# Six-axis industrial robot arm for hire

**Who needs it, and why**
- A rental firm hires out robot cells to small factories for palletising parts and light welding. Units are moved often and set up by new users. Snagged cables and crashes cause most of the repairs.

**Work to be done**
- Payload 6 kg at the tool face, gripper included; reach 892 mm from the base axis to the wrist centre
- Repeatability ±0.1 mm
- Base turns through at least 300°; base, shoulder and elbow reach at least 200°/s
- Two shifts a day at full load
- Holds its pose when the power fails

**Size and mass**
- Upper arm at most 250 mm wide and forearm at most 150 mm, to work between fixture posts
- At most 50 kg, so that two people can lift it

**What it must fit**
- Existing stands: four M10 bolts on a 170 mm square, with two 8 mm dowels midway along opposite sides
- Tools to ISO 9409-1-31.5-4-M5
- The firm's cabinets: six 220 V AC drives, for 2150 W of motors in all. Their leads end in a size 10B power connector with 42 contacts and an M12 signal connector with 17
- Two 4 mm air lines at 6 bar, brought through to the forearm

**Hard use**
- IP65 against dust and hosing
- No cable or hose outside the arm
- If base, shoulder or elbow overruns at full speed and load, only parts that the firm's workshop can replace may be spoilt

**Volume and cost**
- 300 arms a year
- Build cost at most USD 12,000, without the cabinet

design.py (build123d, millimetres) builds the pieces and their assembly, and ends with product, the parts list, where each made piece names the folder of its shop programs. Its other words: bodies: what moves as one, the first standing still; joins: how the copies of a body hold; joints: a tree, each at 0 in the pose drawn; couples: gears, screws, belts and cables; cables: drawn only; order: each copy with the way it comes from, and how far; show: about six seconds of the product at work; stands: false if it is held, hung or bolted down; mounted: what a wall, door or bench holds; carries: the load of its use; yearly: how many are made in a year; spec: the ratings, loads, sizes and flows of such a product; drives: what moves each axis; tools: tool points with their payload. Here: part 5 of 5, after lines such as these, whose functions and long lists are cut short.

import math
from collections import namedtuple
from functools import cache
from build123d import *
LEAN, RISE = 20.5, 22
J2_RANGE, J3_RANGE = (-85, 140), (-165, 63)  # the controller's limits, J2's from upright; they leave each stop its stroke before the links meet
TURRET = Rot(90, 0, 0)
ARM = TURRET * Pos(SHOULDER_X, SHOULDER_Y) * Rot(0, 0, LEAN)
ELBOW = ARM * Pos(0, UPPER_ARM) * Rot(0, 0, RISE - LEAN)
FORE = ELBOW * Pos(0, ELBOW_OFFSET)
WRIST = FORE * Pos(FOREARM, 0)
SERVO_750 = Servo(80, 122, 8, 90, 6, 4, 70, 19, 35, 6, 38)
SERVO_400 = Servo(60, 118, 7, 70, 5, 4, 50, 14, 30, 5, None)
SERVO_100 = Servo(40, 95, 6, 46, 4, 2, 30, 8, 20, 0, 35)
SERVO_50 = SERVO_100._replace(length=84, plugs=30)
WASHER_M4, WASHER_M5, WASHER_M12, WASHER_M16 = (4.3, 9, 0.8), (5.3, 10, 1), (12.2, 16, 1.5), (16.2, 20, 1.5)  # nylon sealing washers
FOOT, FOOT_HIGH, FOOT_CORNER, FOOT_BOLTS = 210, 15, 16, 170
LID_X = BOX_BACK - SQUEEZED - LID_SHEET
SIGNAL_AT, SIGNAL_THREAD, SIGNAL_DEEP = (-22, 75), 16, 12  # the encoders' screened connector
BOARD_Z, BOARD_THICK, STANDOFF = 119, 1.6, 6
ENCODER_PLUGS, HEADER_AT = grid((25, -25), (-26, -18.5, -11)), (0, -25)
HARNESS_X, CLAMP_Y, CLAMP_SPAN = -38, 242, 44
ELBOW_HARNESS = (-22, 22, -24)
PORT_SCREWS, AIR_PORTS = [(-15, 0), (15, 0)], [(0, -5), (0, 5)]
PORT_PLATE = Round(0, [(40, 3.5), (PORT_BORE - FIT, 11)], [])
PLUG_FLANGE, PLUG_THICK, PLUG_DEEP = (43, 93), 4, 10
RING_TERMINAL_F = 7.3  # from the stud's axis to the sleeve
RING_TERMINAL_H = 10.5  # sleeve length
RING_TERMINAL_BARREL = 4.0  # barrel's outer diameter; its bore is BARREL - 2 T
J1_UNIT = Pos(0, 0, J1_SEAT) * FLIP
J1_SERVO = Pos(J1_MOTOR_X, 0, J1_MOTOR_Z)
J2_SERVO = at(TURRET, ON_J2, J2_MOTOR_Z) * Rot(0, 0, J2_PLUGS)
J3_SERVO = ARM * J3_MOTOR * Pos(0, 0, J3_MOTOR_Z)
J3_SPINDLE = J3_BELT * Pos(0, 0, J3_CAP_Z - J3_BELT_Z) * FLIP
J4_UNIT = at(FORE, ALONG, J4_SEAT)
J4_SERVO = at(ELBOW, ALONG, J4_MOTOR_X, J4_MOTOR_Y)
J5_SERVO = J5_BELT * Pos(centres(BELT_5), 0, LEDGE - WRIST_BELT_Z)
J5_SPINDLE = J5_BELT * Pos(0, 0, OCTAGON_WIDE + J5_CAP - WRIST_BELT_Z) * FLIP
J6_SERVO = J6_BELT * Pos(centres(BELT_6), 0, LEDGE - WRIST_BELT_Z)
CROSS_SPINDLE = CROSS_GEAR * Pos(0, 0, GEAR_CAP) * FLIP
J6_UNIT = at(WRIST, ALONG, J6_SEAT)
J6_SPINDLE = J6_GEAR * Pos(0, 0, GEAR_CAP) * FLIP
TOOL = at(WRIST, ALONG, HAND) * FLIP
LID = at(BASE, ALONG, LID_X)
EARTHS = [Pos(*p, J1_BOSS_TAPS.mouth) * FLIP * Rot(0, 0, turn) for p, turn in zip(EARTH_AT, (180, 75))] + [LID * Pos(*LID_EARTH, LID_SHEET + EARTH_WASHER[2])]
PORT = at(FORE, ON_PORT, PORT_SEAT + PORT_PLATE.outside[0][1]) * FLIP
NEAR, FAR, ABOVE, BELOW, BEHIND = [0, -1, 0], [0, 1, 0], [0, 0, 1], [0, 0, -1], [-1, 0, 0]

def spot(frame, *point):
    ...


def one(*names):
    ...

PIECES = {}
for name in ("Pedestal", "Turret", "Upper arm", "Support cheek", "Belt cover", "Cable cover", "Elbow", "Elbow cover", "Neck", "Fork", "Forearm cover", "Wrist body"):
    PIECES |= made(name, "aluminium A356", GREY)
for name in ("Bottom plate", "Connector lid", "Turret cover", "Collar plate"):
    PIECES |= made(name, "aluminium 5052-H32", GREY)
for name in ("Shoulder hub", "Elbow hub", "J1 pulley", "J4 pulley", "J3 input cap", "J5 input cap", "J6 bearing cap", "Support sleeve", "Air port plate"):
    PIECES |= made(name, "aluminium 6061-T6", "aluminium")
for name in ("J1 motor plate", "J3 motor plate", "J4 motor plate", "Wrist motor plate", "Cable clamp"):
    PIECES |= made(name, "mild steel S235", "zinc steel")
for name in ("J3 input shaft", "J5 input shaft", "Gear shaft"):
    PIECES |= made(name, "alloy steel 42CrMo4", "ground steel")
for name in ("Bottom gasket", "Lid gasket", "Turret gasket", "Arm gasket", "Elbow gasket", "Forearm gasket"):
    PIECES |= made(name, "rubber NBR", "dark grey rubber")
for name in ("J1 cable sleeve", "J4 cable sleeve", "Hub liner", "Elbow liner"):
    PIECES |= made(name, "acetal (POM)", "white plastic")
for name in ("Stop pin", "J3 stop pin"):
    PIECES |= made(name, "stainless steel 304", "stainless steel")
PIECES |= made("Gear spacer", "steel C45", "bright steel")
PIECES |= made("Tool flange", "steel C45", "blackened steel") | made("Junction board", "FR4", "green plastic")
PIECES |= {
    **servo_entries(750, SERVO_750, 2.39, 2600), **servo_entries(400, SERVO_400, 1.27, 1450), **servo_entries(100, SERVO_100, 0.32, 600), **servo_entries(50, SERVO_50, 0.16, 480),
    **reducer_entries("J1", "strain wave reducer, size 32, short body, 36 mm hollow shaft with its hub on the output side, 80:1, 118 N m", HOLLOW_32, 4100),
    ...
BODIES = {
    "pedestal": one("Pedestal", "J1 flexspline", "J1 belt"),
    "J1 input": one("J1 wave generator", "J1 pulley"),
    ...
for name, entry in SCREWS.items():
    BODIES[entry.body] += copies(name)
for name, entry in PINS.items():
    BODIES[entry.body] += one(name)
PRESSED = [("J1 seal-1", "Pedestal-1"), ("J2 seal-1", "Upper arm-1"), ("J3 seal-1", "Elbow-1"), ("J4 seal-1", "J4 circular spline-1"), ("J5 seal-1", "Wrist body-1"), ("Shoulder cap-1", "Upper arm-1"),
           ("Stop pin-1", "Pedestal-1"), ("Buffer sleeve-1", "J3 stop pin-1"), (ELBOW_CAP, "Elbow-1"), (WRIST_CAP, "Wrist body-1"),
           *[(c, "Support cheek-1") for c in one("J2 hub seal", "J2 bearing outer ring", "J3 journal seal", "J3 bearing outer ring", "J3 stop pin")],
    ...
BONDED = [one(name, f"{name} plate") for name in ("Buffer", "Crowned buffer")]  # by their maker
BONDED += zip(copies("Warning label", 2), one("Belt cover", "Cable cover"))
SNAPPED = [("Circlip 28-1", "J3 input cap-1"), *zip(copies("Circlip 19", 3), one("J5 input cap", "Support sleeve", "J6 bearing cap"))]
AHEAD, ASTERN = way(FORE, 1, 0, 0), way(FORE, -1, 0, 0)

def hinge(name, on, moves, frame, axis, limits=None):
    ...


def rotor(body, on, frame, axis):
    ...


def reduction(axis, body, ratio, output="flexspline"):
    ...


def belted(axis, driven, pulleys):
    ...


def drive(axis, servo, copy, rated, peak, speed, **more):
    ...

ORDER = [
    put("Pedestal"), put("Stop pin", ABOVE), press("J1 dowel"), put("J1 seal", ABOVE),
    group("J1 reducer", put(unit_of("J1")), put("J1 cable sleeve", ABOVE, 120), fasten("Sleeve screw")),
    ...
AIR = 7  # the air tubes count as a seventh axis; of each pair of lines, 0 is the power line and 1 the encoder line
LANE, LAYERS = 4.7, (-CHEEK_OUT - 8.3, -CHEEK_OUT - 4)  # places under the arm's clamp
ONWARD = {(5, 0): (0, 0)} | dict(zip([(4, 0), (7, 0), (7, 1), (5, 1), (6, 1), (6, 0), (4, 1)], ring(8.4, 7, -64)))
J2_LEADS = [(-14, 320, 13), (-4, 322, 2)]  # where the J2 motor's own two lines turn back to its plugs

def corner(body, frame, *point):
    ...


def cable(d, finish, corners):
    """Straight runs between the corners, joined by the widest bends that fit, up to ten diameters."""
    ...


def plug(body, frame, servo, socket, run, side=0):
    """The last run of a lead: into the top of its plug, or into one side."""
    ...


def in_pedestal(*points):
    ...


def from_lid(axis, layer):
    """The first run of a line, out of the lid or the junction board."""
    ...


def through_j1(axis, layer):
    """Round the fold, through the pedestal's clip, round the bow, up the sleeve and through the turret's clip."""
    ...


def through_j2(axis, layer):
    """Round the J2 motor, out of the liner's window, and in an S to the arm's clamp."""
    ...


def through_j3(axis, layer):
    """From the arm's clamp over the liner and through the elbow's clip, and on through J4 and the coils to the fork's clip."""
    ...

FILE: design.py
def route(axis, layer):
    """The corners of one line, from the lid to its plug or fitting."""
    path = from_lid(axis, layer)
    if axis == 1:
        (body, turn), end = plug("pedestal", J1_SERVO * Rot(0, 0, 90), SERVO_750, layer, 44 - 14 * layer, -1)
        return path + in_pedestal((-108 - 4 * layer, 46, 62 - 7 * layer), (turn.X, 46, 62 - 7 * layer)) + [(body, turn), end]
    path += through_j1(axis, layer)
    if axis == 2:
        return path + [corner("turret", TURRET, *J2_LEADS[layer])] + plug("turret", J2_SERVO, SERVO_750, layer, 20 - 2 * layer, -1)
    path += through_j2(axis, layer)
    if axis == 3:
        back = [(HARNESS_X + 2 * LANE, CLAMP_Y + 22, LAYERS[layer]), (-2.5 - 5 * layer, CLAMP_Y + 22, -80), (-2.5 - 5 * layer, 208 + 10 * layer, -80)]
        return path + [corner("upper arm", ARM, *p) for p in back] + plug("upper arm", J3_SERVO, SERVO_400, layer, 24)
    path += through_j3(axis, layer)
    if axis == 4:
        return path + [corner("elbow", ELBOW, *(Vector(*ELBOW_HARNESS[:2]) + ONWARD[4, layer]))] + plug("elbow", J4_SERVO, SERVO_100, layer, 0)[:1]
    path += [("forearm", path[-1][1] + Vector(AHEAD) * (14 if axis == AIR else 8))]
    if axis == 5:
        return path + plug("forearm", J5_SERVO, SERVO_100, layer, 0)[:1]
    if axis == 6:
        return path + [corner("forearm", FORE, 280, -31, -15.7 + 11 * layer)] + plug("forearm", J6_SERVO, SERVO_50, layer, 24, -1)
    return path + [corner("forearm", PORT, *AIR_PORTS[layer], PORT_PLATE.outside[-1][1] + out) for out in (22, 13)]


def lug(k, run):
    """The last run of an earth lead, into its ring terminal."""
    return [corner("pedestal", EARTHS[k], RING_TERMINAL_F + out, 0, RING_TERMINAL_BARREL / 2) for out in (run, RING_TERMINAL_H, 4)]


CABLES = [cable(5 if axis < 4 else 4.5, "orange rubber", route(axis, 0)) for axis in range(1, AIR)]
CABLES += [cable(4, "green rubber", route(axis, 1)) for axis in range(1, AIR)] + [cable(4, "blue plastic", route(AIR, layer)) for layer in (0, 1)]
RIBBON = [(*SIGNAL_AT, SIGNAL_DEEP - WASHER_M16[2]), (*SIGNAL_AT, 30), (HEADER_AT[0], BOARD_Z + HEADER_AT[1], 30), (HEADER_AT[0], BOARD_Z + HEADER_AT[1], 20)]
CABLES += [cable(1.2, "grey plastic", [corner("pedestal", LID, *p) for p in RIBBON])]
EARTH_LEADS = [in_pedestal((LID_X + PLUG_DEEP, 8, 66), (-116, 8, 66), (-110, -46, 66), (-18, -46, 80)) + lug(0, 36),
               lug(2, 22)[::-1] + in_pedestal((-110, -11, 52), (-104, -50, 52), (48, -62, 52)) + lug(1, 30)]
CABLES += [cable(3.5, "yellow plastic", lead) for lead in EARTH_LEADS]

product = {
    "name": "Six-axis industrial robot arm, 6 kg, 892 mm",
    "yearly": 300,
    "pieces": PIECES,
    "bodies": BODIES,
    "joins": [[a, b, kind] for kind, pairs in (("press", PRESSED), ("snap", SNAPPED), ("glue", BONDED)) for a, b in pairs],
    # The ranges are the controller's limits. Just past them J1, J3 and J4 meet their stop pins, and J2 its buffers.
    "joints": [
        hinge("J1", "pedestal", "turret", J1_UNIT, ABOVE, [-170, 170]),
        hinge("J2", "turret", "upper arm", ARM, FAR, [LEAN + limit for limit in J2_RANGE]),
        hinge("J3", "upper arm", "elbow", ELBOW, FAR, list(J3_RANGE)),
        hinge("J4", "elbow", "forearm", J4_UNIT, AHEAD, [-170, 170]),
        hinge("J5", "forearm", "wrist", WRIST, FAR, [-120, 120]),
        hinge("J6", "wrist", "flange", J6_UNIT, AHEAD, [-360, 360]),
        rotor("J1 input", "pedestal", J1_UNIT, ABOVE), rotor("J1 motor", "pedestal", J1_SERVO, ABOVE),
        rotor("J2 motor", "turret", J2_SERVO, FAR),
        rotor("J3 input", "upper arm", J3_SPINDLE, FAR), rotor("J3 motor", "upper arm", J3_SERVO, FAR),
        rotor("J4 input", "elbow", J4_UNIT, AHEAD), rotor("J4 motor", "elbow", J4_SERVO, AHEAD),
        rotor("J5 input", "forearm", J5_SPINDLE, FAR), rotor("J5 motor", "forearm", J5_SERVO, FAR),
        rotor("J6 input", "wrist", J6_SPINDLE, AHEAD), rotor("J6 cross shaft", "wrist", CROSS_SPINDLE, FAR), rotor("J6 motor", "forearm", J6_SERVO, FAR),
    ],
    "couples": [
        reduction("J1", "J1 input", 81, "circular spline"), belted("J1", "J1 input", one("J1 motor pulley", "J1 pulley")),
        reduction("J2", "J2 motor", -120),
        reduction("J3", "J3 input", -80), belted("J3", "J3 input", one("J3 motor pulley", "J3 pulley")),
        reduction("J4", "J4 input", -50), belted("J4", "J4 input", one("Small pulley", "J4 pulley")),
        reduction("J5", "J5 input", -80), belted("J5", "J5 input", ["Small pulley-2", "Small pulley-3"]),
        reduction("J6", "J6 input", -50),
        {"follows": "J6 cross shaft", "drive": "J6 input", "ratio": -1, "between": ["Mitre gear-1", "Mitre gear-2"]},
        belted("J6", "J6 cross shaft", ["Small pulley-4", "Small pulley-5"]),  # the motor also turns by the angle of J5, which the controller adds
    ],
    # The top speeds take 4800 rpm of the J2 motor, 5000 of J3's and 6000 of the small ones. J1's drive is limited to 200 degrees a second, 3375 rpm, to spare its stop pin.
    # The forearm hangs on the J4 reducer's bearing, which bears 187 N m: 45 at rest with full load, and 172 when J2 lifts the outstretched arm with its peak torque.
    "drives": [drive("J1", 750, 1, 118, 304, 200), drive("J2", 750, 2, 178, 459, 240), drive("J3", 400, 1, 82, 178, 300),
               drive("J4", 100, 1, 16, 34, 450), drive("J5", 100, 2, 15, 29, 450), drive("J6", 50, 1, 5.4, 16, 720, **{"with": "J5"})],
    "tools": [{"on": "Tool flange-1", "at": spot(TOOL, 0, 0, 0), "payload_kg": 6}],
    "carries": [{"on": ["Tool flange-1"], "newtons": 60}],
    "cables": CABLES,
    "order": ORDER,
    "show": [
        {"move": {"J1": -55, "J2": 32, "J3": 36, "J5": 44}, "seconds": 1.2},
        {"move": {"J2": 54, "J3": 40, "J5": 18, "J6": 90}, "seconds": 0.7},
        {"move": {"J2": 30, "J3": 0, "J5": 82}, "seconds": 0.7},
        {"move": {"J1": 70, "J2": 45, "J3": -45, "J4": 90, "J5": -45, "J6": -280}, "seconds": 1.4},
        {"move": {"J2": 82, "J3": -30, "J4": 0, "J5": 60}, "seconds": 1},
        {"move": {"J1": 0, "J2": 0, "J3": 0, "J5": 0, "J6": 0}, "seconds": 1.3},
    ],
    "stands": False,
    "mounted": ["Pedestal-1"],
    "spec": {"grams": 40000, "ip": 65, "volts": 220, "watts": 2150, "mates": [["Tool flange-1", "PCD 31.5"], ["Pedestal-1", f"holes {FOOT_BOLTS}"]]},
}
